We need a platform trolley for warehouse and workshop customers who move boxed goods by hand: flat deck, wheels underneath, a push handle at one end. Expect about 2,000 a year. It works indoors on concrete with joints and the odd drain cover. One person has to keep it straight down an aisle and steer it round corners. Payload is 500 kg, evenly spread. People drag boxes on and off over the sides, so nothing may stand proud there. I want at least 1,050 x 600 mm of loading area clear of the handle, with the deck no higher than 260 mm. It must roll straight through 800 mm doorways and be no longer than 1,450 mm overall, for the goods lifts.

Put the grip between 950 and 1,200 mm above the floor. Assume a hard start is a 300 N push, anywhere along the grip, forty times a day, 250 days a year, for eight years. The trolley has to stay put while it's being loaded, and the user should be able to set and release that by foot from the handle end.

We ship these stacked, so the handle must come off and the whole thing must pack no taller than 400 mm. The customer fits the handle with hand tools, and some will want it at the other end. Empty weight 45 kg at most, because two people lift it off the van. Wheels wear out and get hit, so a customer must be able to change one without taking the deck off.

**Design reasoning**

**What the loads ask for**

The payload is 500 kg. Spread over a board of 1188 x 688 mm, that is 0.006 N/mm². On a floor with joints one wheel often carries little, so I use the usual rule that three wheels carry everything: (500 + 38) / 3 = 179 kg each.

The handle is the other hard case. A 300 N push about a metre up bends whatever holds the handle to a thin frame, and eight years of hard starts is 40 x 250 x 8 = 80,000 cycles.

**Wheels and deck height**

Four swivel castors would let the trolley drift sideways in an aisle. I put two swivels under the handle and two fixed castors at the far end, so a side push on the grip turns the trolley about the fixed pair. The swivels carry foot brakes, and when the trolley is pushed forwards their pedals trail out towards the user.

A big wheel crosses joints better, but it lifts the deck. A 160 mm wheel gives a castor 195 mm high and a deck at 234 mm. With the same 35 mm above the wheel, a 200 mm one would put the deck at 274 mm, over the limit. So I buy 160 x 40 mm rubber castors with roller bearings and the common bolt pattern, four M10 on 105 x 80 mm.

**A flush deck on a shallow frame**

The frame is 1200 x 700 mm outside. That leaves 50 mm each side in the doorway and room in the lift for a grip that overhangs the end.

The rim is 35 x 35 x 4 mm steel angle with its ledge inward, and the board lies inside it. The heights have to close: 4 mm ledge, 19 mm box section and 12 mm board make 35 mm, so board and rim finish level and boxes slide straight off.

For the board I compare steel sheet with plywood. A 3 mm steel sheet weighs 19 kg against about 7 kg for 12 mm plywood. It would take the trolley to about 50 kg, and it is less than half as stiff. Film-faced plywood it is, routed from sheet and sealed at its cut edges.

Plywood needs support. Spanning 630 mm between the side ledges, a strip of it would sag about 10 mm. I add two cross members, three stringers between them and a bearer at each end, all in 38 x 19 x 2 mm box section. The largest clear span is then 286 mm, over which the board sags about 0.5 mm.

The middle stringer works hardest. It carries a strip 324 mm wide, 1.94 N/mm over 762 mm, which gives 141 N m. Its vent hole at mid-length leaves a section modulus of about 1,090 mm³, so that is about 130 MPa, against a yield of 355 MPa.

The castor plates reach further inboard than the ledges. A 4 mm steel pad under the side rail at each castor gives a flat face, and its inner edge is turned up and welded between cross member and bearer. This also supports the cross members 221 mm from the centreline, instead of only at the rails.

Weld nuts sit on the pads and ledges. The castor bolts go in from below, so a castor can be changed with the deck in place.

**Holding a removable handle**

My first thought is a bracket bolted to the end rail. A 35 mm rail leaves about 20 mm between upper and lower bolts, so 130 N m per leg becomes 6.5 kN pulling on a 4 mm wall. A hinged handle would pack as flat, but it puts the same moment through a pivot that wears.

Instead, each leg drops into a steel cup welded into a frame corner. The cup is 31.7 mm across, passes through the ledges and is welded to both uprights and all round below. Four cups let the handle go at either end. Their mouths are level with the deck, and the castors sit just inboard of them.

The bore is 25.8 mm. A 25 mm tube with 80 µm of powder coat measures 25.16 mm, which leaves 0.64 mm of play. Loose legs would rattle, so an M12 x 50 screw from below pulls a plug in each leg down onto the cup's floor. A central 300 N push gives 150 N x 0.867 m = 130 N m at each foot, but a push at one end of the grip puts up to 180 N m on one of them.

A button head screw at 80 N m clamps with 33 kN. On a ring of 23 mm outside and 16 mm inside, that stays shut only up to 142 N m. At 180 N m the heel would lift, the screw would work, and the far edge would see about 155 + 196 = 351 MPa, just over the 345 MPa yield of S355 bar this thick. So the ring is 24.5 mm outside and 15 mm inside, and the screw has a hexagon head and is tightened to 110 N m. It clamps with about 110 / (0.2 x 0.012) = 46 kN. The foot then stays shut up to 193 N m, and at 180 N m its far edge sees about 155 + 145 = 300 MPa. The plug's narrow part below its thread sees 262 MPa. The 0.2 is only assumed, though: below 43 kN the heel lifts at 180 N m, and above 59 kN the far edge yields. The cup's floor is 8 mm thick, so that the clamp doesn't bend it.

The hoop's wall is set by fatigue at the weld above the foot. With the push at one end of the straight grip, one leg takes up to 69% of it, or 178 N m. A 2.5 mm wall then sees 196 MPa, good for about 95,000 cycles at weld class FAT 71. A 2 mm wall gives about 58,000, which is too few.

The cup's hole leaves only the side rail's upright. Alone it would see 220 MPa (180 N m on 817 mm³), good for only about 67,000 starts at FAT 71. So a tongue on each castor pad runs on under the rail to the cup and is welded there as a lower flange. Upright and tongue together have about 1,450 mm³, which brings the upright down to 124 MPa, good for about 370,000. The tongue's weld to the cup carries 5.7 kN. As a 4 mm fillet it sees about 73 MPa, good for about 240,000 at FAT 36.

The grip stands 88 mm behind the legs, so knuckles clear boxes stacked against the handle. Two crossbars, 187 and 513 mm above the deck, keep the larger boxes off the user. Those under 174 mm tall would slide through below and could land on the user's feet, so a third crossbar sits 40 mm above the deck. The 27 mm gap under it spares fingers when the handle is dropped in. At this bar's lower edge a leg takes up to 166 N m, or 183 MPa, good for about 116,000 starts at FAT 71.

**Making it**

At 2,000 a year, stock sections, a tube bender, a router and welding jigs pay. Press tools for a pan this size don't.

- Rails are sawn with 45° mitres. The cups' holes fall across the mitres, so they are cut after welding.
- Box sections are sawn square. What lies on a ledge keeps clear of the angle's 5 mm root.
- Pads are laser cut and bent once. One shape, with a tongue at each end, serves all four corners.
- Cups and leg plugs are turned from bar.
- The hoop is one tube with six bends of 50 mm radius, with straights between them for the bender's clamp.
- Frame and handle are MIG welded and powder coated. Threads, leg soles and the cups' bores and floors are masked, because paint in a clamped joint creeps and the screw goes slack. The cups' undersides, where the screw heads seat, still have to be added to that list.

Castors, screws, weld nuts and rivet nuts are bought.

**Order of assembly**

The rails are welded first. Pads, nuts, cups and box sections follow, with the stringers' top seams dressed flush for the board. After coating, the rivet nuts go into the cross members and the castors are bolted on from below, each fork swung aside to reach the bolts over its tail. The board drops in and takes four countersunk M6 screws. The handle goes on last, in greased cups.

**Check against the brief**

- Payload 500 kg: the frame is met, with about 130 MPa in the middle stringer. Uneven floor is to be tested. If a gap is deeper than the frame can twist, two diagonal castors carry everything, 269 kg each, against a rating of 180 kg. Before release I must work out how far the loaded frame twists; if the floor's gaps are deeper, the castors must be rated for 269 kg.
- Loading area: met, 1167 x 700 mm in front of the legs.
- Nothing proud at the sides: met. Rim, board, screws and cups are level.
- Deck height: met, 234 mm.
- Doorway: met at 700 mm, rolling straight. Reversing there is a weak spot, because a fork swinging round puts its pedal up to 105 mm outside the frame, where only 50 mm is free. Either the swivel castors move at least 60 mm inboard, which leaves 5 mm free, or the buyer must confirm that users can reverse clear of doorways.
- Length: met, about 1280 mm over the grip.
- Grip height: met, 1063 mm.
- Steering: to be tested for straight tracking. With the handle at the other end, a side push has a lever of only 181 mm about the fixed axle, so the trolley steers heavily. That stays open: all four castors would have to swivel, with a direction lock on whichever pair is away from the handle.
- Push of 300 N: met on yield in the hoop, at 196 MPa, and in the side rail, at 124 MPa beside the cup. In the foot, at about 300 MPa, it isn't shown until the screw's friction is specified and its clamp at 110 N m is measured to lie between 43 and 59 kN. The foot is to be tested, as are the 80,000 starts: with every push at the grip's end, the weakest weld, the one above the foot, is good for about 95,000.
- Brake: hold is to be tested. After the trolley has been pulled backwards the pedals lie under the deck, and with the handle moved they are at the far end, so reach from the handle end is missed in both cases. Instead, a foot bar at each end, linked under the deck, must lock the swivel castors whichever way they point. Such castors have to be found. The linkage must uncouple from below, so that they can still be changed with the deck on, and it shares the 6.5 kg left with any extra weight in the castors; at 45 kg empty, all four castors need a rating of (500 + 45) / 3 = 182 kg, or 273 kg if two may have to carry everything.
- Packing: met, 234 + 113 = 347 mm with the handle laid on the deck.
- Handle fitted with hand tools, either end: met, but it takes a torque wrench with an 18 mm socket. A short spanner won't reach 110 N m.
- Empty mass: met, about 38.5 kg.
- Wheel change with the deck on: met.

Other trade-offs remain. Many 160 mm rubber castors are rated well under 180 kg, so the order must state the rating. The two cups that hold the handle can't drain past their screws and rely on grease. Small boxes in upper tiers can still slip between the crossbars and need a strap, which has yet to be added. The board's long edges have no support for 142 mm beside each castor. A kerb taken at full load is the side rails' worst moment, and I would test that early.

To the buyer: the model that follows doesn't yet have the foot bars. They hold up its release, because without them the brake can't always be reached from the handle end.

design.py (build123d, millimetres) builds the pieces and their assembly, and ends with product, the parts list, where each made piece names the folder of its shop programs. Its other words: bodies: what moves as one, the first standing still; joins: how the copies of a body hold; joints: a tree, each at 0 in the pose drawn; stops: copies that meet at the end of a range; rolls: how it runs on the floor; order: each copy with the way it comes from, and how far; show: about six seconds of the product at work; along: threaded on before the wire is fixed; carries: the load of its use; yearly: how many are made in a year; spec: the ratings, loads, sizes and flows of such a product.

FILE: design.py
"""Platform trolley, 1200 x 700, for 500 kg: welded frame, inset deck, plug-in handle and four castors."""

from build123d import *


# Frame
STEEL = "structural steel S355"  # the tubes and box sections are E355
GREY = "#6b6c72 paint"  # powder coat
FIT_UP = 0.15  # weld gap beside a member that drops in between others
LENGTH, WIDTH = 1200, 700
RAIL, RAIL_T = 35, 4  # equal angle with its ledge inward
ROOT_R = 5  # the rolled angle's root, EN 10056-1: all that lies on a ledge keeps clear of it, but it is not drawn
BOX_W, BOX_H, BOX_T, BOX_R = 38, 19, 2, 4  # 1 1/2 x 3/4 inch box section, which brings the deck level with the rails
BOX_GAP = 3  # from an upright to a box that lies along it: its round corner clears the root
CROSS_X = 400  # cross members lie under the deck screws
CROSS_L = WIDTH - 2 * (RAIL_T + ROOT_R + 1)
BEARER_X, BEARER_L = LENGTH / 2 - RAIL_T - BOX_GAP - BOX_W / 2, 610  # end bearers carry the deck's ends, between the sockets
STRINGER_Y = WIDTH / 2 - RAIL_T - BOX_GAP - BOX_W / 2  # a stringer on each side ledge carries the deck's long edge, a third its middle
STRINGER_L = 2 * CROSS_X - BOX_W - 2 * FIT_UP
PAD_L, PAD_T = BEARER_X - CROSS_X - BOX_W - 2 * FIT_UP, 4  # a castor pad is lapped under the side rail
PAD_OUT, PAD_IN, PAD_H, PAD_R = 57, 69, 26, 8  # from the castor's axis; its turned-up inner edge spans from cross member to bearer
TONGUE_L, TONGUE_W = 170, 34  # a tongue runs on under the rail to the socket, as a lower flange; one at each end lets one shape serve all corners
M10_HOLE = 11
M10_NUT = (10, 16, 8.4, 11.4)  # a wheel axle's lock nut: thread, flats, body, height
WELD_NUT_FLATS, WELD_NUT_H, WELD_NUT_HOLE, WELD_NUT_PILOT = 17, 8, 12.5, 0.8  # DIN 929 M10: a castor is changed from below
RIVET_NUT_HOLE, RIVET_NUT_SINK, RIVET_NUT_L, RIVET_NUT_NECK = 9, 10, 12, 5.5  # M6 rivet nuts for the deck screws
VENT_D = 4  # vents a hollow that welds close

# Sockets: cups that pass through the ledges and stand out under the frame's corners
SOCKET_HOLE, SOCKET_H, SOCKET_EDGE = 32, 46, 1
SOCKET_D = SOCKET_HOLE - 2 * FIT_UP
SOCKET_BORE, SOCKET_DEPTH, SOCKET_LEAD = 25.8, 38, 1.5  # bore and floor are masked and greased: 0.64 of play on the coated leg
SOCKET_IN = RAIL_T + SOCKET_HOLE / 2
SOCKET_X, SOCKET_Y = LENGTH / 2 - SOCKET_IN, WIDTH / 2 - SOCKET_IN

DECK_T, DECK_GAP = 12, 2  # the gap takes up the welded frame's tolerance
DECK_L, DECK_W = LENGTH - 2 * (RAIL_T + DECK_GAP), WIDTH - 2 * (RAIL_T + DECK_GAP)
NOTCH_R = 19  # round a socket and square to both rails, clear of the welds
SCREW_Y, SCREW_HOLE = 250, 6.6
SINK_D = 13.5  # takes an ISO 10642 M6 head

# Handle; heights are from the deck's top
TUBE_D, BEND_R = 25, 50
HOOP_T, CROSSBAR_T = 2.5, 1.5  # walls
KNEE_Z = 671
CRANK = 88  # the grip stands this far behind the legs
SHOULDER_Y, SHOULDER_Z = 250, 729
GRIP_Y, GRIP_Z = 145, 829
CROSSBAR_Z = (40, 187, 513)  # the lowest keeps low boxes off the user's feet
COPE_SETBACK = 7  # from a leg's axis to the crossbar's end, so that its ears keep a full wall
CROSSBAR_L = 2 * (SOCKET_Y - COPE_SETBACK)
PLUG_D, PLUG_H, PLUG_EDGE = 19.8, 48, 1  # a long plug in each leg; its head is the leg's foot
FOOT_H, FOOT_D, FOOT_SINK, FOOT_LEAD = 8, 24.5, 15, 2  # the foot stands on a bare ring and tapers to find its socket
SHOULDER_D, GROOVE_H = 21, 3.5  # the tube stops on a shoulder and is butt-welded through its wall in the groove
RETAINER_D, RETAINER_PITCH, RETAINER_L = 12, 1.75, 50  # at 110 N m it clamps a foot to the socket's floor, steel on steel; the joint stays shut to 190 N m
RETAINER_HOLE, STRETCH_L = 13, 25  # the plug's thread begins this far up, so that the screw stretches and stays tight

# Castors, bought: the standard face of this class, four M10 bolts on 105 x 80; heights are from the plate's top
CASTOR_X, CASTOR_Y, CASTOR_H = 487, 290, 195
PLATE_L, PLATE_W, PLATE_T, PLATE_R = 140, 110, 3, 10
BOLTS_X, BOLTS_Y = 105, 80
WHEEL_D, WHEEL_W, TREAD_R, RIM_D = 160, 40, 16, 106
HUB_L, AXLE_D, AXLE_BOLT_L, PLAY = 66, 10, 85, 0.2
AXLE_Z = WHEEL_D / 2 - CASTOR_H
WEB_Y, DISC_R = 6, 4
DISC = [(17, 30), (19, 14), (25, WEB_Y), (39, WEB_Y), (46, 19), (RIM_D / 2, WHEEL_W / 2)]  # radius and half width, from hub to rim
RIVET_CIRCLE, RIVET_D, RIVET_H, RIVET_PHASE = 64, 9, 2, 72
RIB_H = 3  # pressed along each leg
BRACKET_L, BRACKET_W, BRACKET_KNEES, BRACKET_WAIST, BRACKET_TIP_R = 130, 114, (-28, -97), (47, -52), 15
BRACKET_RIB = [(-70, RIB_H), (-28, RIB_H), (-23, 0), (23, 0), (28, RIB_H), (70, RIB_H)]
TRAIL, SWIVEL_POSE = 50, 5
RACE_D, SEAL_D, SEAL_H = 80, 86, 10
KINGPIN_D, CUP_D, CUP_H = 14, 50, 5
CROWN_Z, CROWN_W, FORK_KNEES = -18, 76, (-55, -95)
FORK_BACK = [(33, -27), (33, CROWN_Z), (-85, CROWN_Z), (-85, -50), (-71, -52)]
FORK_THROAT, FORK_TIP, FORK_WAIST = (-62, -64), [(-65, -119), (-47, -133), (-28, -119)], (-4, -62)
FORK_RIB = [(-90, 0), (-23, 0), (-18, RIB_H), (40, RIB_H)]
PIVOT_X, PIVOT_Z, PIVOT_D, PIVOT_L = -71, -36, 5, 10
PEDAL_W, PEDAL_T, PEDAL_STROKE, PEDAL_Z = 65, 2.5, 15, CROWN_Z - PLATE_T - PLAY
PEDAL_TREAD = [(-79, PEDAL_Z), (-91, PEDAL_Z), (-140, -31), (-162, -38)]
PEDAL_CHEEK = [(-162, -41), (-146, -43), (-140, -51), (-65, -48), (-65, -29)]
SHOE_D, SHOE_W, SHOE_ANGLE = 8, 32, 130  # the brake shoe, and where it meets the tread

# Load: length, width, height, and place and angle on the deck
LARGE_CARTON, SMALL_CARTON, CARD_T = (515, 425, 425), (282, 157, 142), 3
LARGE_AT, FRONT_AT, TOP_AT = (-85, 70, 19), (321, -178, 51), (-82, 129, -5)

RAIL_Z = CASTOR_H + PAD_T
LEDGE_Z = RAIL_Z + RAIL_T
DECK_Z = RAIL_Z + RAIL
CORNERS = [(-1, -1), (-1, 1), (1, -1), (1, 1)]
BOLT_XS = [CASTOR_X - BOLTS_X / 2, CASTOR_X + BOLTS_X / 2]
RAIL_HOLES = [(side * x, WIDTH / 2 - CASTOR_Y - BOLTS_Y / 2) for side in (-1, 1) for x in BOLT_XS]
DECK_SCREWS = [(i * CROSS_X, j * SCREW_Y) for i, j in CORNERS]
HALF_HOOP = [(0, SOCKET_Y, FOOT_H - SOCKET_DEPTH), (0, SOCKET_Y, KNEE_Z), (-CRANK, SHOULDER_Y, SHOULDER_Z), (-CRANK, GRIP_Y, GRIP_Z)]
HOOP = [(x, -y, z) for x, y, z in HALF_HOOP] + HALF_HOOP[::-1]
UP, DOWN = (Align.CENTER, Align.CENTER, Align.MIN), (Align.CENTER, Align.CENTER, Align.MAX)
FLIP = Rot(180, 0, 0)


def mitred_rail(length, bolt_holes=()):
    """Angle along x, its heel on the axis. A socket's hole lies in the mitre and is cut through ledge and root after welding."""
    with BuildPart() as rail:
        with BuildSketch(Plane.YZ):
            Rectangle(RAIL, RAIL_T, align=Align.MIN)
            Rectangle(RAIL_T, RAIL, align=Align.MIN)
        extrude(amount=length / 2, both=True)
        with BuildSketch():
            Trapezoid(length, RAIL, 45, align=(Align.CENTER, Align.MIN))
        extrude(amount=RAIL, mode=Mode.INTERSECT)
        with Locations((0, SOCKET_IN, RAIL_T)), GridLocations(length - 2 * SOCKET_IN, 0, 2, 1):
            Hole(SOCKET_HOLE / 2, RAIL_T)
        for place in bolt_holes:
            with Locations(place):
                Hole(WELD_NUT_HOLE / 2)
    return rail.part


def make_side_rail():
    return mitred_rail(LENGTH, RAIL_HOLES)


def make_end_rail():
    return mitred_rail(WIDTH)


def box_section(length):
    with BuildPart() as box:
        with BuildSketch(Plane.YZ):
            RectangleRounded(BOX_W, BOX_H, BOX_R)
            RectangleRounded(BOX_W - 2 * BOX_T, BOX_H - 2 * BOX_T, BOX_R - BOX_T, mode=Mode.SUBTRACT)
        extrude(amount=length / 2, both=True)
    return box.part


def make_cross_member():
    with BuildPart() as member:
        add(box_section(CROSS_L))
        with Locations((0, 0, BOX_H / 2)), GridLocations(2 * SCREW_Y, 0, 2, 1):
            CounterSinkHole(RIVET_NUT_HOLE / 2, RIVET_NUT_SINK / 2, BOX_H / 2, counter_sink_angle=90)
    return member.part


def make_stringer():
    with BuildPart() as stringer:
        add(box_section(STRINGER_L))
        Cylinder(VENT_D / 2, BOX_H, align=DOWN, mode=Mode.SUBTRACT)
    return stringer.part


def make_end_bearer():
    return box_section(BEARER_L)


def make_castor_pad():
    with BuildPart() as pad:
        for skin, mode in ((0, Mode.ADD), (PAD_T, Mode.SUBTRACT)):
            with BuildSketch(Plane.YZ) as section:
                with Locations((skin - PAD_IN, skin)):
                    Rectangle(PAD_IN + PAD_OUT, PAD_H, align=Align.MIN)
                fillet(section.vertices().sort_by_distance((-PAD_IN, 0))[0], PAD_R + PAD_T - skin)
            extrude(amount=PAD_L / 2, both=True, mode=mode)
        with Locations((0, SOCKET_Y - CASTOR_Y)):
            Box(TONGUE_L, TONGUE_W, PAD_T, align=UP)
        with Locations((0, SOCKET_Y - CASTOR_Y)), GridLocations(2 * (SOCKET_X - CASTOR_X), 0, 2, 1):
            Hole(SOCKET_HOLE / 2)
        with GridLocations(BOLTS_X, BOLTS_Y, 2, 2):
            Hole(WELD_NUT_HOLE / 2)
    return pad.part


def make_socket():
    with BuildPart() as socket:
        Cylinder(SOCKET_D / 2, SOCKET_H, align=DOWN)
        chamfer(socket.edges().sort_by(Axis.Z)[0], SOCKET_EDGE)
        CounterSinkHole(SOCKET_BORE / 2, SOCKET_BORE / 2 + SOCKET_LEAD, SOCKET_DEPTH, counter_sink_angle=90)
        Hole(RETAINER_HOLE / 2)
    return socket.part


def make_deck():
    with BuildPart() as deck:
        with BuildSketch():
            Rectangle(DECK_L, DECK_W)
            with GridLocations(DECK_L, DECK_W, 2, 2):
                RectangleRounded(DECK_L - 2 * (SOCKET_X - NOTCH_R), DECK_W - 2 * (SOCKET_Y - NOTCH_R), NOTCH_R, mode=Mode.SUBTRACT)
        extrude(amount=-DECK_T)
        with Locations(*DECK_SCREWS):
            CounterSinkHole(SCREW_HOLE / 2, SINK_D / 2, counter_sink_angle=90)
    return deck.part


def make_handle_hoop():
    with BuildPart() as hoop:
        with BuildLine():
            FilletPolyline(*HOOP, radius=BEND_R)
        with BuildSketch(Plane(HOOP[0])):
            Circle(TUBE_D / 2)
            Circle(TUBE_D / 2 - HOOP_T, mode=Mode.SUBTRACT)
        sweep()
    return hoop.part


def make_crossbar():
    with BuildPart() as bar:
        with BuildSketch(Plane.YZ):
            Circle(TUBE_D / 2)
            Circle(TUBE_D / 2 - CROSSBAR_T, mode=Mode.SUBTRACT)
        extrude(amount=CROSSBAR_L / 2, both=True)
        with GridLocations(2 * SOCKET_Y, 0, 2, 1):  # copes
            Hole(TUBE_D / 2)
        Cylinder(VENT_D / 2, TUBE_D, align=UP, mode=Mode.SUBTRACT)
    return bar.part


def make_leg_plug():
    with BuildPart() as plug:
        with BuildSketch(Plane.XZ):
            Polygon((0, 0), (FOOT_D / 2, 0), (TUBE_D / 2, FOOT_LEAD), (TUBE_D / 2, FOOT_H - GROOVE_H), (SHOULDER_D / 2, FOOT_H),
                    (PLUG_D / 2, FOOT_H), (PLUG_D / 2, PLUG_H), (0, PLUG_H), align=None)
        revolve(axis=Axis.Z)
        chamfer(plug.edges().sort_by(Axis.Z)[-1], PLUG_EDGE)
        with Locations(FLIP):
            CounterSinkHole(RETAINER_HOLE / 2, FOOT_SINK / 2, STRETCH_L, counter_sink_angle=90)
        Hole(RETAINER_D / 2)
    return plug.part


def hexagon(flats, height):
    with BuildPart() as head:
        with BuildSketch():
            RegularPolygon(flats / 2, 6, major_radius=False)
        extrude(amount=height)
        Cone(flats / 2 + 2 * height, flats / 2, height, align=UP, mode=Mode.INTERSECT)
    return head.part


def make_bolt(d, length, flats, head):
    with BuildPart() as bolt:
        add(hexagon(flats, head))
        Cylinder(d / 2, length, align=DOWN)
    return bolt.part


def make_flange_bolt(d, length, flats, head, flange):
    with BuildPart() as bolt:
        add(make_bolt(d, length, flats, head))
        Cylinder(flange / 2, 1.5, align=UP)
        with Locations((0, 0, 1.5)):
            Cone(flange / 2, flats / 2, 1.6, align=UP)
    return bolt.part


def make_rivet_nut():
    # As set, its reduced head flush in the countersink; the collar folded behind the wall is left off
    with BuildPart() as nut:
        Cylinder(RIVET_NUT_HOLE / 2, RIVET_NUT_L, align=DOWN)
        Cone(RIVET_NUT_HOLE / 2, RIVET_NUT_SINK / 2, (RIVET_NUT_SINK - RIVET_NUT_HOLE) / 2, align=DOWN)
        CounterBoreHole(3, 3.6, RIVET_NUT_NECK)
    return nut.part


def make_weld_nut():
    with BuildPart() as nut:
        add(hexagon(WELD_NUT_FLATS, WELD_NUT_H))
        Cylinder((WELD_NUT_HOLE - PLAY) / 2, WELD_NUT_PILOT, align=DOWN)
        Hole(M10_NUT[0] / 2)
    return nut.part


def make_lock_nut(d, flats, body, height):
    with BuildPart() as nut:
        add(hexagon(flats, body))
        with Locations((0, 0, body)):
            Cone(0.47 * flats, 0.4 * flats, height - body, align=UP)
        Hole(d / 2)
    return nut.part


def make_washer(bore, d, thickness):
    with BuildPart() as washer:
        Cylinder(d / 2, thickness, align=UP)
        Hole(bore / 2)
    return washer.part


def make_countersunk_screw(d, length, head_d, key):
    with BuildPart() as screw:
        Cylinder(d / 2, length, align=DOWN)
        Cone(d / 2, head_d / 2, (head_d - d) / 2, align=DOWN)
        with BuildSketch():
            RegularPolygon(key / 2, 6, major_radius=False)
        extrude(amount=-0.6 * key, mode=Mode.SUBTRACT)
    return screw.part


def pressed_fork(outline, top, width, knees, rib, trail):
    """A castor's U of sheet with its axle bolt. The legs draw in to the hub between the knees; rib: (x, how far the legs are set in there)."""
    with BuildPart() as fork:
        for skin, mode in ((0, Mode.ADD), (PLATE_T, Mode.SUBTRACT)):
            for x, inset in rib:
                wide, narrow = width / 2 - inset - skin, HUB_L / 2 + PLATE_T - inset - skin
                side = [(wide, top - skin), (wide, knees[0]), (narrow, knees[1]), (narrow, -CASTOR_H)]
                with BuildSketch(Plane.YZ.offset(x)) as section:
                    Polygon(*[(-y, z) for y, z in side], *side[::-1], align=None)
                    fillet(section.vertices().filter_by_position(Axis.Y, knees[1] - 1, knees[0] + 1), WHEEL_D / 2)
                    fillet(section.vertices().group_by(Axis.Y)[-1], 2 * PLATE_T - skin)
            loft(ruled=True, mode=mode)
        with BuildSketch(Plane.XZ):
            add(outline)
        extrude(amount=width, both=True, mode=Mode.INTERSECT)
        with Locations(Location((-trail, -HUB_L / 2 - PLATE_T, AXLE_Z), (90, 0, 0))):
            add(make_bolt(AXLE_D, AXLE_BOLT_L, 16, 6.4))
        with Locations(Location((-trail, HUB_L / 2 + PLATE_T, AXLE_Z), (-90, 0, 0))):
            add(make_lock_nut(*M10_NUT))
    return fork.part


def make_fixed_bracket():
    toe = Vector(0, AXLE_Z) + Vector(BRACKET_TIP_R, 0).rotate(Axis.Z, -30)
    with BuildSketch() as outline:
        with BuildLine():
            Polyline((0, 0), (BRACKET_L / 2, 0), (BRACKET_L / 2, -PLATE_T))
            ThreePointArc((BRACKET_L / 2, -PLATE_T), BRACKET_WAIST, toe)
            RadiusArc(toe, (0, AXLE_Z - BRACKET_TIP_R), BRACKET_TIP_R)
            mirror(about=Plane.YZ)
        make_face()
    with BuildPart() as bracket:
        add(pressed_fork(outline.sketch, 0, BRACKET_W + 2 * RIB_H, BRACKET_KNEES, BRACKET_RIB, 0))
        with GridLocations(BOLTS_X, BOLTS_Y, 2, 2):
            Hole(M10_HOLE / 2, PLATE_T)
    return bracket.part


def make_swivel_plate():
    with BuildPart() as plate:
        with BuildSketch():
            RectangleRounded(PLATE_L, PLATE_W, PLATE_R)
        extrude(amount=-PLATE_T)
        with GridLocations(BOLTS_X, BOLTS_Y, 2, 2):
            Hole(M10_HOLE / 2)
        Cylinder(RACE_D / 2, PLATE_T + SEAL_H, align=DOWN)  # upper race
        Cylinder(KINGPIN_D / 2, PLATE_T + PLAY - CROWN_Z, align=DOWN)
        with Locations((0, 0, CROWN_Z - PLATE_T - PLAY)):  # lower race cup
            Cone(CUP_D / 2 - CUP_H, CUP_D / 2, CUP_H, align=DOWN)
    return plate.part


def make_swivel_seal():
    return make_washer(RACE_D, SEAL_D, SEAL_H - 1)


def make_swivel_fork():
    with BuildSketch() as outline:
        with BuildLine():
            Polyline(*FORK_BACK)
            TangentArc(FORK_BACK[-1], FORK_THROAT, tangent=Vector(FORK_BACK[-1]) - Vector(FORK_BACK[-2]))
            Line(FORK_THROAT, FORK_TIP[0])
            ThreePointArc(*FORK_TIP)
            ThreePointArc(FORK_TIP[-1], FORK_WAIST, FORK_BACK[0])
        make_face()
    with BuildPart() as fork:
        add(pressed_fork(outline.sketch, CROWN_Z, CROWN_W, FORK_KNEES, FORK_RIB, TRAIL))
        with Locations((0, 0, CROWN_Z - PLATE_T)):  # ball groove, pressed up from the crown
            Cone(SEAL_D / 2, RACE_D / 2, -CROWN_Z - SEAL_H - PLAY, align=UP)
        Hole(KINGPIN_D / 2 + PLAY, PLATE_T - CROWN_Z)
        for side in (-1, 1):  # the pedal's rivets
            with Locations(Location((PIVOT_X, side * CROWN_W / 2, PIVOT_Z), (-90 * side, 0, 0))):
                Cylinder(PIVOT_D / 2, PIVOT_L, align=DOWN)
                Cone(0.8 * PIVOT_D, 0.5 * PIVOT_D, 0.3 * PIVOT_D, align=UP)
    return fork.part


def make_brake_pedal():
    pivot = Vector(PIVOT_X, PIVOT_Z)
    pressed = Vector(-TRAIL, AXLE_Z) + Vector((WHEEL_D + SHOE_D) / 2, 0).rotate(Axis.Z, SHOE_ANGLE)
    shoe = pivot + (pressed - pivot).rotate(Axis.Z, -PEDAL_STROKE)
    under = [(x, z - PEDAL_T) for x, z in PEDAL_TREAD]
    with BuildPart() as pedal:
        with BuildSketch(Plane.XZ):
            Polygon(*PEDAL_TREAD, *PEDAL_CHEEK, align=None)
        extrude(amount=PEDAL_W / 2, both=True)
        with BuildSketch(Plane.XZ):  # hollow between the cheeks
            Polygon((0, under[0][1]), *under, (under[-1][0], AXLE_Z), (0, AXLE_Z), align=None)
        extrude(amount=PEDAL_W / 2 - PEDAL_T, both=True, mode=Mode.SUBTRACT)
        with BuildSketch(Plane.XZ):
            with Locations(shoe):
                Circle(SHOE_D / 2)
                Rectangle(PEDAL_T, PEDAL_Z - 2 * PEDAL_T - shoe.Y, align=(Align.CENTER, Align.MIN))
        extrude(amount=SHOE_W / 2, both=True)
        with Locations(Location((PIVOT_X, 0, PIVOT_Z), (90, 0, 0))):
            Hole((PIVOT_D + PLAY) / 2)
    return pedal.part


def make_wheel_centre():
    """Two dished discs, riveted back to back round the hub and its roller bearing."""
    side = [((AXLE_D + PLAY) / 2, HUB_L / 2 - PLAY), (AXLE_D, HUB_L / 2 - PLAY), (AXLE_D, DISC[0][1]), *DISC]
    with BuildPart() as centre:
        with BuildSketch() as section:
            Polygon(*[(r, -y) for r, y in side], *side[::-1], align=None)
            fillet(section.vertices().filter_by_position(Axis.X, AXLE_D + 1, RIM_D / 2 - 1), DISC_R)
        revolve(axis=Axis.Y)
        for face, start in ((Plane.XZ, RIVET_PHASE), (Plane.XZ.rotated((0, 0, 180)), 135 - RIVET_PHASE)):
            with Locations(face.offset(WEB_Y - RIVET_H / 4)):  # rolled tails and heads in turn
                with PolarLocations(RIVET_CIRCLE / 2, 4, start):
                    Torus(RIVET_D / 3, RIVET_H)
                with PolarLocations(RIVET_CIRCLE / 2, 4, start + 45):
                    Cone(RIVET_D / 2, RIVET_D / 4, RIVET_H, align=UP)
    return centre.part


def make_tyre():
    with BuildPart() as tyre:
        Cylinder(WHEEL_D / 2, WHEEL_W, rotation=(90, 0, 0))
        fillet(tyre.edges().filter_by(GeomType.CIRCLE), TREAD_R)
        Cylinder(RIM_D / 2, WHEEL_W, rotation=(90, 0, 0), mode=Mode.SUBTRACT)
    return tyre.part

def make_carton(length, width, height):
    with BuildPart() as carton:
        Box(length, width, height, align=UP)
        with Locations((0, 0, CARD_T)):
            Box(length - 2 * CARD_T, width - 2 * CARD_T, height - 4 * CARD_T, align=UP, mode=Mode.SUBTRACT)
        with Locations((0, 0, height - CARD_T)), GridLocations(length, 0, 2, 1):  # open ends of the top flaps
            Box(4 * CARD_T, width - 2 * CARD_T, CARD_T, align=DOWN, mode=Mode.SUBTRACT)
    return carton.part


def stood_at(place, z):
    return Location((place[0], place[1], z), (0, 0, place[2]))


SWIVELS = [Pos(-CASTOR_X, side * CASTOR_Y, CASTOR_H) for side in (-1, 1)]
FORKS = [place * Rot(0, 0, side * SWIVEL_POSE) for side, place in zip((-1, 1), SWIVELS)]
BRACKETS = [Pos(CASTOR_X, -CASTOR_Y, CASTOR_H), Pos(CASTOR_X, CASTOR_Y, CASTOR_H) * Rot(0, 0, 180)]
SWIVEL_WHEELS = [place * Pos(-TRAIL, 0, AXLE_Z) for place in FORKS]
FIXED_WHEELS = [Pos(CASTOR_X, side * CASTOR_Y, WHEEL_D / 2) for side in (-1, 1)]
BOLTS = [(i * x, j * (CASTOR_Y + k * BOLTS_Y / 2)) for i, j in CORNERS for x in BOLT_XS for k in (-1, 1)]
NUTS = [(x, y, LEDGE_Z if abs(y) > CASTOR_Y else RAIL_Z) for x, y in BOLTS]  # the outer ones on the ledge, the inner ones on the pad

FEET = [(-SOCKET_X, side * SOCKET_Y) for side in (-1, 1)]

if __name__ == "__main__":
    side_rail, end_rail, socket, pad = make_side_rail(), make_end_rail(), make_socket(), make_castor_pad()
    cross_member, stringer, bearer = make_cross_member(), make_stringer(), make_end_bearer()
    crossbar, plug = make_crossbar(), make_leg_plug()
    plate, seal, fork, pedal = make_swivel_plate(), make_swivel_seal(), make_swivel_fork(), make_brake_pedal()
    bracket, centre, tyre = make_fixed_bracket(), make_wheel_centre(), make_tyre()
    bolt, nut = make_flange_bolt(10, 20, 15, 9.2, 22.3), make_weld_nut()
    screw, rivet_nut = make_countersunk_screw(6, 25, 13.4, 4), make_rivet_nut()
    retainer = make_bolt(RETAINER_D, RETAINER_L, 18, 7.5)
    small_carton = make_carton(*SMALL_CARTON)
    box_z = LEDGE_Z + BOX_H / 2
    assembly = Compound(children=[
        *[Rot(0, 0, a) * Pos(0, -WIDTH / 2, RAIL_Z) * side_rail for a in (0, 180)],  # Side rail
        *[Rot(0, 0, a) * Pos(0, -LENGTH / 2, RAIL_Z) * end_rail for a in (-90, 90)],  # End rail
        *[Pos(i * SOCKET_X, j * SOCKET_Y, DECK_Z) * socket for i, j in CORNERS],  # Socket
        *[Pos(i * CASTOR_X, j * CASTOR_Y, CASTOR_H) * Rot(0, 0, 90 - 90 * j) * pad for i, j in CORNERS],  # Castor pad
        *[Pos(i * CROSS_X, 0, box_z) * Rot(0, 0, 90) * cross_member for i in (-1, 1)],  # Cross member
        *[Pos(0, j * STRINGER_Y, box_z) * stringer for j in (-1, 0, 1)],  # Stringer
        *[Pos(i * BEARER_X, 0, box_z) * Rot(0, 0, 90) * bearer for i in (-1, 1)],  # End bearer
        Pos(0, 0, DECK_Z) * make_deck(),  # Deck-1
        *[Pos(x, y, DECK_Z) * screw for x, y in DECK_SCREWS],  # Deck screw
        *[Pos(x, y, LEDGE_Z + BOX_H) * rivet_nut for x, y in DECK_SCREWS],  # Rivet nut
        Pos(-SOCKET_X, 0, DECK_Z) * make_handle_hoop(),  # Handle hoop-1
        *[Pos(-SOCKET_X, 0, DECK_Z + z) * Rot(0, 0, 90) * FLIP * crossbar for z in CROSSBAR_Z],  # Crossbar
        *[Pos(x, y, DECK_Z - SOCKET_DEPTH) * plug for x, y in FEET],  # Leg plug
        *[Pos(x, y, DECK_Z - SOCKET_H) * FLIP * retainer for x, y in FEET],  # Retainer screw
        *[place * plate for place in SWIVELS],  # Swivel plate
        *[place * Pos(0, 0, -PLATE_T) * FLIP * seal for place in SWIVELS],  # Swivel seal
        *[place * fork for place in FORKS],  # Swivel fork
        *[place * pedal for place in FORKS],  # Brake pedal
        *[place * centre for place in SWIVEL_WHEELS],  # Swivel wheel centre
        *[place * tyre for place in SWIVEL_WHEELS],  # Swivel tyre
        *[place * bracket for place in BRACKETS],  # Fixed bracket
        *[place * centre for place in FIXED_WHEELS],  # Fixed wheel centre
        *[place * tyre for place in FIXED_WHEELS],  # Fixed tyre
        *[Pos(x, y, CASTOR_H - PLATE_T) * FLIP * bolt for x, y in BOLTS],  # Castor bolt
        *[Pos(place) * nut for place in NUTS],  # Castor nut
        stood_at(LARGE_AT, DECK_Z) * make_carton(*LARGE_CARTON),  # Large carton-1
        stood_at(FRONT_AT, DECK_Z) * small_carton,  # Small carton-1
        stood_at(TOP_AT, DECK_Z + LARGE_CARTON[2]) * small_carton,  # Small carton-2
    ])


def copies(name, count):
    return [f"{name}-{n + 1}" for n in range(count)]


def steel(folder):
    return {"folder": folder, "material": STEEL, "finish": GREY}


def unit(name, grams, material="zinc steel", finish="zinc steel"):
    return {"bought": name, "material": material, "finish": finish, "grams": grams}


def thread(male, d, pitch, start, end):
    return [{"male": male, "d": d, "pitch": pitch, "from": [0, 0, start], "to": [0, 0, end]}]


def carton(size, grams):
    return {"bought": "corrugated carton {} x {} x {}".format(*size), "material": "card", "finish": "#94735a paint", "grams": grams, "prop": True}


def hinge(name, on, place, axis, **more):
    return {"name": name, "type": "hinge", "on": on, "moves": name, "at": tuple(place.position), "axis": tuple(axis), **more}


# Three castors must carry payload and trolley, so they are ordered at 180 kg each
SWIVEL_CASTOR = f"swivel castor with brake, {WHEEL_D} x {WHEEL_W} rubber on steel discs, roller bearing, plate {PLATE_L} x {PLATE_W}, 180 kg"
FIXED_CASTOR = f"fixed castor, {WHEEL_D} x {WHEEL_W} rubber on steel discs, roller bearing, plate {BRACKET_L} x {BRACKET_W}, 180 kg"
SIDES = [(1, "right"), (2, "left")]
ABOVE, BELOW = [0, 0, 1], [0, 0, -1]

product = {
    "name": "Platform trolley",
    "yearly": 2000,
    "pieces": {
        "Side rail": steel("side_rail"),
        "End rail": steel("end_rail"),
        "Socket": steel("socket"),
        "Castor pad": steel("castor_pad"),
        "Cross member": steel("cross_member"),
        "Stringer": steel("stringer"),
        "End bearer": steel("end_bearer"),
        "Handle hoop": steel("handle_hoop"),
        "Crossbar": steel("crossbar"),
        "Leg plug": {**steel("leg_plug"), "threads": thread(False, RETAINER_D, RETAINER_PITCH, STRETCH_L, PLUG_H)},
        "Deck": {"folder": "deck", "material": "plywood", "finish": "#3f3a34 paint"},
        "Deck screw": {"bought": "ISO10642 M6x25", "finish": "zinc steel"},  # with a thread-locking patch
        "Rivet nut": {**unit("countersunk rivet nut M6 x 12 as set, zinc steel", 3.4), "threads": thread(False, 6, 1, -RIVET_NUT_NECK, -RIVET_NUT_L)},
        "Retainer screw": {**unit("hex head screw M12 x 50, class 10.9, zinc flake, ISO 4017", 53, "steel, class 10.9"), "threads": thread(True, RETAINER_D, RETAINER_PITCH, -5, -RETAINER_L)},
        "Castor bolt": {**unit("hex flange bolt M10 x 20, serrated, class 8.8, zinc plated, DIN 6921", 28, "steel, class 8.8"), "threads": thread(True, 10, 1.5, -3, -20)},
        "Castor nut": {**unit("hexagon weld nut M10, DIN 929, plain steel", 10, "mild steel", GREY), "threads": thread(False, 10, 1.5, -WELD_NUT_PILOT, WELD_NUT_H)},  # coated with the frame, its thread plugged
        "Swivel plate": unit(SWIVEL_CASTOR, 520),
        "Swivel seal": unit(SWIVEL_CASTOR, 5, "PP", "black plastic"),
        "Swivel fork": unit(SWIVEL_CASTOR, 620),
        "Brake pedal": unit(SWIVEL_CASTOR, 150),
        "Swivel wheel centre": unit(SWIVEL_CASTOR, 380),
        "Swivel tyre": unit(SWIVEL_CASTOR, 500, "rubber", "black rubber"),
        "Fixed bracket": unit(FIXED_CASTOR, 900),
        "Fixed wheel centre": unit(FIXED_CASTOR, 380),
        "Fixed tyre": unit(FIXED_CASTOR, 500, "rubber", "black rubber"),
        "Large carton": carton(LARGE_CARTON, 700),
        "Small carton": carton(SMALL_CARTON, 130),
    },
    "bodies": {
        "frame": ["Side rail-1"],
        **{f"{side} swivel": [f"Swivel fork-{n}"] for n, side in SIDES},
        **{f"{side} brake": [f"Brake pedal-{n}"] for n, side in SIDES},
        **{f"{side} rear wheel": [f"Swivel wheel centre-{n}", f"Swivel tyre-{n}"] for n, side in SIDES},
        **{f"{side} front wheel": [f"Fixed wheel centre-{n}", f"Fixed tyre-{n}"] for n, side in SIDES},
    },
    # Welds are MIG, in a jig whose pins hold the sockets and the nuts. No bead stands proud under the deck or a castor. Mitres and feet are dressed flush; the other beads are not drawn
    # A socket carries the handle's moment: it is welded up both uprights, and all round under the ledges and the pad's tongue
    # A stringer's ends are welded on their free sides and across the top, where the bead fills the groove at the cross member's round corner and is dressed flush
    "joins": [
        *[[f"Side rail-{s}", f"End rail-{e}", "weld"] for s in (1, 2) for e in (1, 2)],
        *[[f"Socket-{n + 1}", rail, "weld"] for n in range(4) for rail in (f"Side rail-{n % 2 + 1}", f"End rail-{n // 2 + 1}")],
        *[[f"Castor pad-{n + 1}", other, "weld"] for n in range(4) for other in (f"Side rail-{n % 2 + 1}", f"Cross member-{n // 2 + 1}", f"End bearer-{n // 2 + 1}", f"Socket-{n + 1}")],
        *[[f"Castor nut-{n + 1}", f"Side rail-{n // 4 % 2 + 1}" if z == LEDGE_Z else f"Castor pad-{n // 4 + 1}", "weld"] for n, (x, y, z) in enumerate(NUTS)],
        *[[member, other, "weld"] for member in copies("Cross member", 2) for other in copies("Side rail", 2) + copies("Stringer", 3)],
        *[[box, rail, "weld"] for n in (1, 2) for box, rail in ((f"Stringer-{2 * n - 1}", f"Side rail-{n}"), (f"End bearer-{n}", f"End rail-{n}"))],  # stitched along the ledge's toe
        *[[piece, "Handle hoop-1", "weld"] for piece in copies("Crossbar", 3) + copies("Leg plug", 2)],
        *[[f"Rivet nut-{n + 1}", f"Cross member-{n // 2 + 1}", "crimp"] for n in range(4)],
        *[[f"Swivel seal-{n}", f"Swivel plate-{n}", "press"] for n in (1, 2)],  # comes fitted in the castor and is drawn without its interference
        ["Large carton-1", "Deck-1", "rests"],
        ["Small carton-1", "Deck-1", "rests"],
        ["Small carton-2", "Large carton-1", "rests"],
    ],
    "joints": [
        *[hinge(f"{side} swivel", "frame", SWIVELS[n - 1], ABOVE) for n, side in SIDES],
        *[hinge(f"{side} rear wheel", f"{side} swivel", SWIVEL_WHEELS[n - 1], FORKS[n - 1].y_axis.direction) for n, side in SIDES],
        *[hinge(f"{side} front wheel", "frame", FIXED_WHEELS[n - 1], (0, 1, 0)) for n, side in SIDES],
        *[hinge(f"{side} brake", f"{side} swivel", FORKS[n - 1] * Pos(PIVOT_X, 0, PIVOT_Z), -FORKS[n - 1].y_axis.direction,
                range=[0, PEDAL_STROKE], holds_by=[f"Brake pedal-{n}", f"Swivel fork-{n}"]) for n, side in SIDES],  # the castor's own over-centre leaf holds the pedal up or down and is not drawn
    ],
    "stops": [{"joint": f"{side} brake", "at": at, "between": [f"Brake pedal-{n}", f"{other}-{n}"]}
              for n, side in SIDES for at, other in ((0, "Swivel fork"), (PEDAL_STROKE, "Swivel tyre"))],
    "rolls": {"along": [1, 0, 0], "wheels": [[f"{side} {end} wheel", f"{kind} tyre-{n}"] for n, side in SIDES for end, kind in (("rear", "Swivel"), ("front", "Fixed"))]},
    "order": [
        {"put": ["Side rail-1"]},
        {"put": copies("End rail", 2), "from": ABOVE, "travel": 50},
        {"put": ["Side rail-2"], "from": [0, 1, 0], "travel": 50},
        {"put": copies("Castor pad", 4), "from": BELOW, "travel": 40},  # pinned to the side rails' holes
        *[{"put": copies(piece, count), "from": ABOVE, "travel": 50} for piece, count in
          (("Castor nut", 16), ("Socket", 4), ("End bearer", 2), ("Cross member", 2), ("Stringer", 3))],
        # the welded frame is powder coated before anything else goes on
        {"put": copies("Rivet nut", 4), "from": ABOVE, "travel": 20},
        *[{"put": [f"{part}-{n}" for part in ("Swivel plate", "Swivel seal", "Swivel fork", "Brake pedal", "Swivel wheel centre", "Swivel tyre")], "from": BELOW, "travel": 50} for n in (1, 2)],
        *[{"put": [f"{part}-{n}" for part in ("Fixed bracket", "Fixed wheel centre", "Fixed tyre")], "from": BELOW, "travel": 50} for n in (1, 2)],
        *[{"put": [f"Castor bolt-{n + 1}" for n, (x, y) in enumerate(BOLTS) if x in row], "path": [[0, 0, -25], [way * 130, 0, 0]]}
          for row, way in (((-BOLT_XS[0], BOLT_XS[1]), 1), ((BOLT_XS[0],), -1), ((-BOLT_XS[1],), -1))],  # for the last row the forks are swung round
        {"put": ["Deck-1"], "from": ABOVE, "travel": 50},
        {"put": copies("Deck screw", 4), "from": ABOVE, "travel": 60},
        {"group": "handle", "steps": [  # welded with its feet in a jig of the sockets' pitch, and powder coated; it fits at either end
            {"put": ["Handle hoop-1"]},
            {"put": copies("Crossbar", 3), "from": BELOW, "travel": CROSSBAR_Z[-1] + SOCKET_DEPTH + TUBE_D},
            {"put": copies("Leg plug", 2), "from": BELOW, "travel": 50}]},
        {"put": ["@handle"], "from": ABOVE, "travel": 60},
        {"put": copies("Retainer screw", 2), "from": BELOW, "travel": 55},
        {"put": ["Large carton-1", "Small carton-1"], "from": ABOVE, "travel": 100},
        {"put": ["Small carton-2"], "from": ABOVE, "travel": 100},
    ],
    "show": [
        {"move": {"right swivel": 180, "left swivel": 180}, "seconds": 1},
        {"move": {"right swivel": SWIVEL_POSE, "left swivel": -SWIVEL_POSE}, "seconds": 1},
        {"move": {"roll": 600}, "seconds": 2.5},
        {"move": {"right brake": PEDAL_STROKE, "left brake": PEDAL_STROKE}, "seconds": 0.8},
        {"move": {"right brake": 0, "left brake": 0}, "seconds": 0.7},
    ],
    "carries": [{"on": ["Deck-1"], "newtons": 4900}],
    "spec": {"loads": [{"on": "Handle hoop-1", "newtons": 300, "way": [1, 0, 0], "at": [-SOCKET_X - CRANK, 0, DECK_Z + GRIP_Z]}]},
}
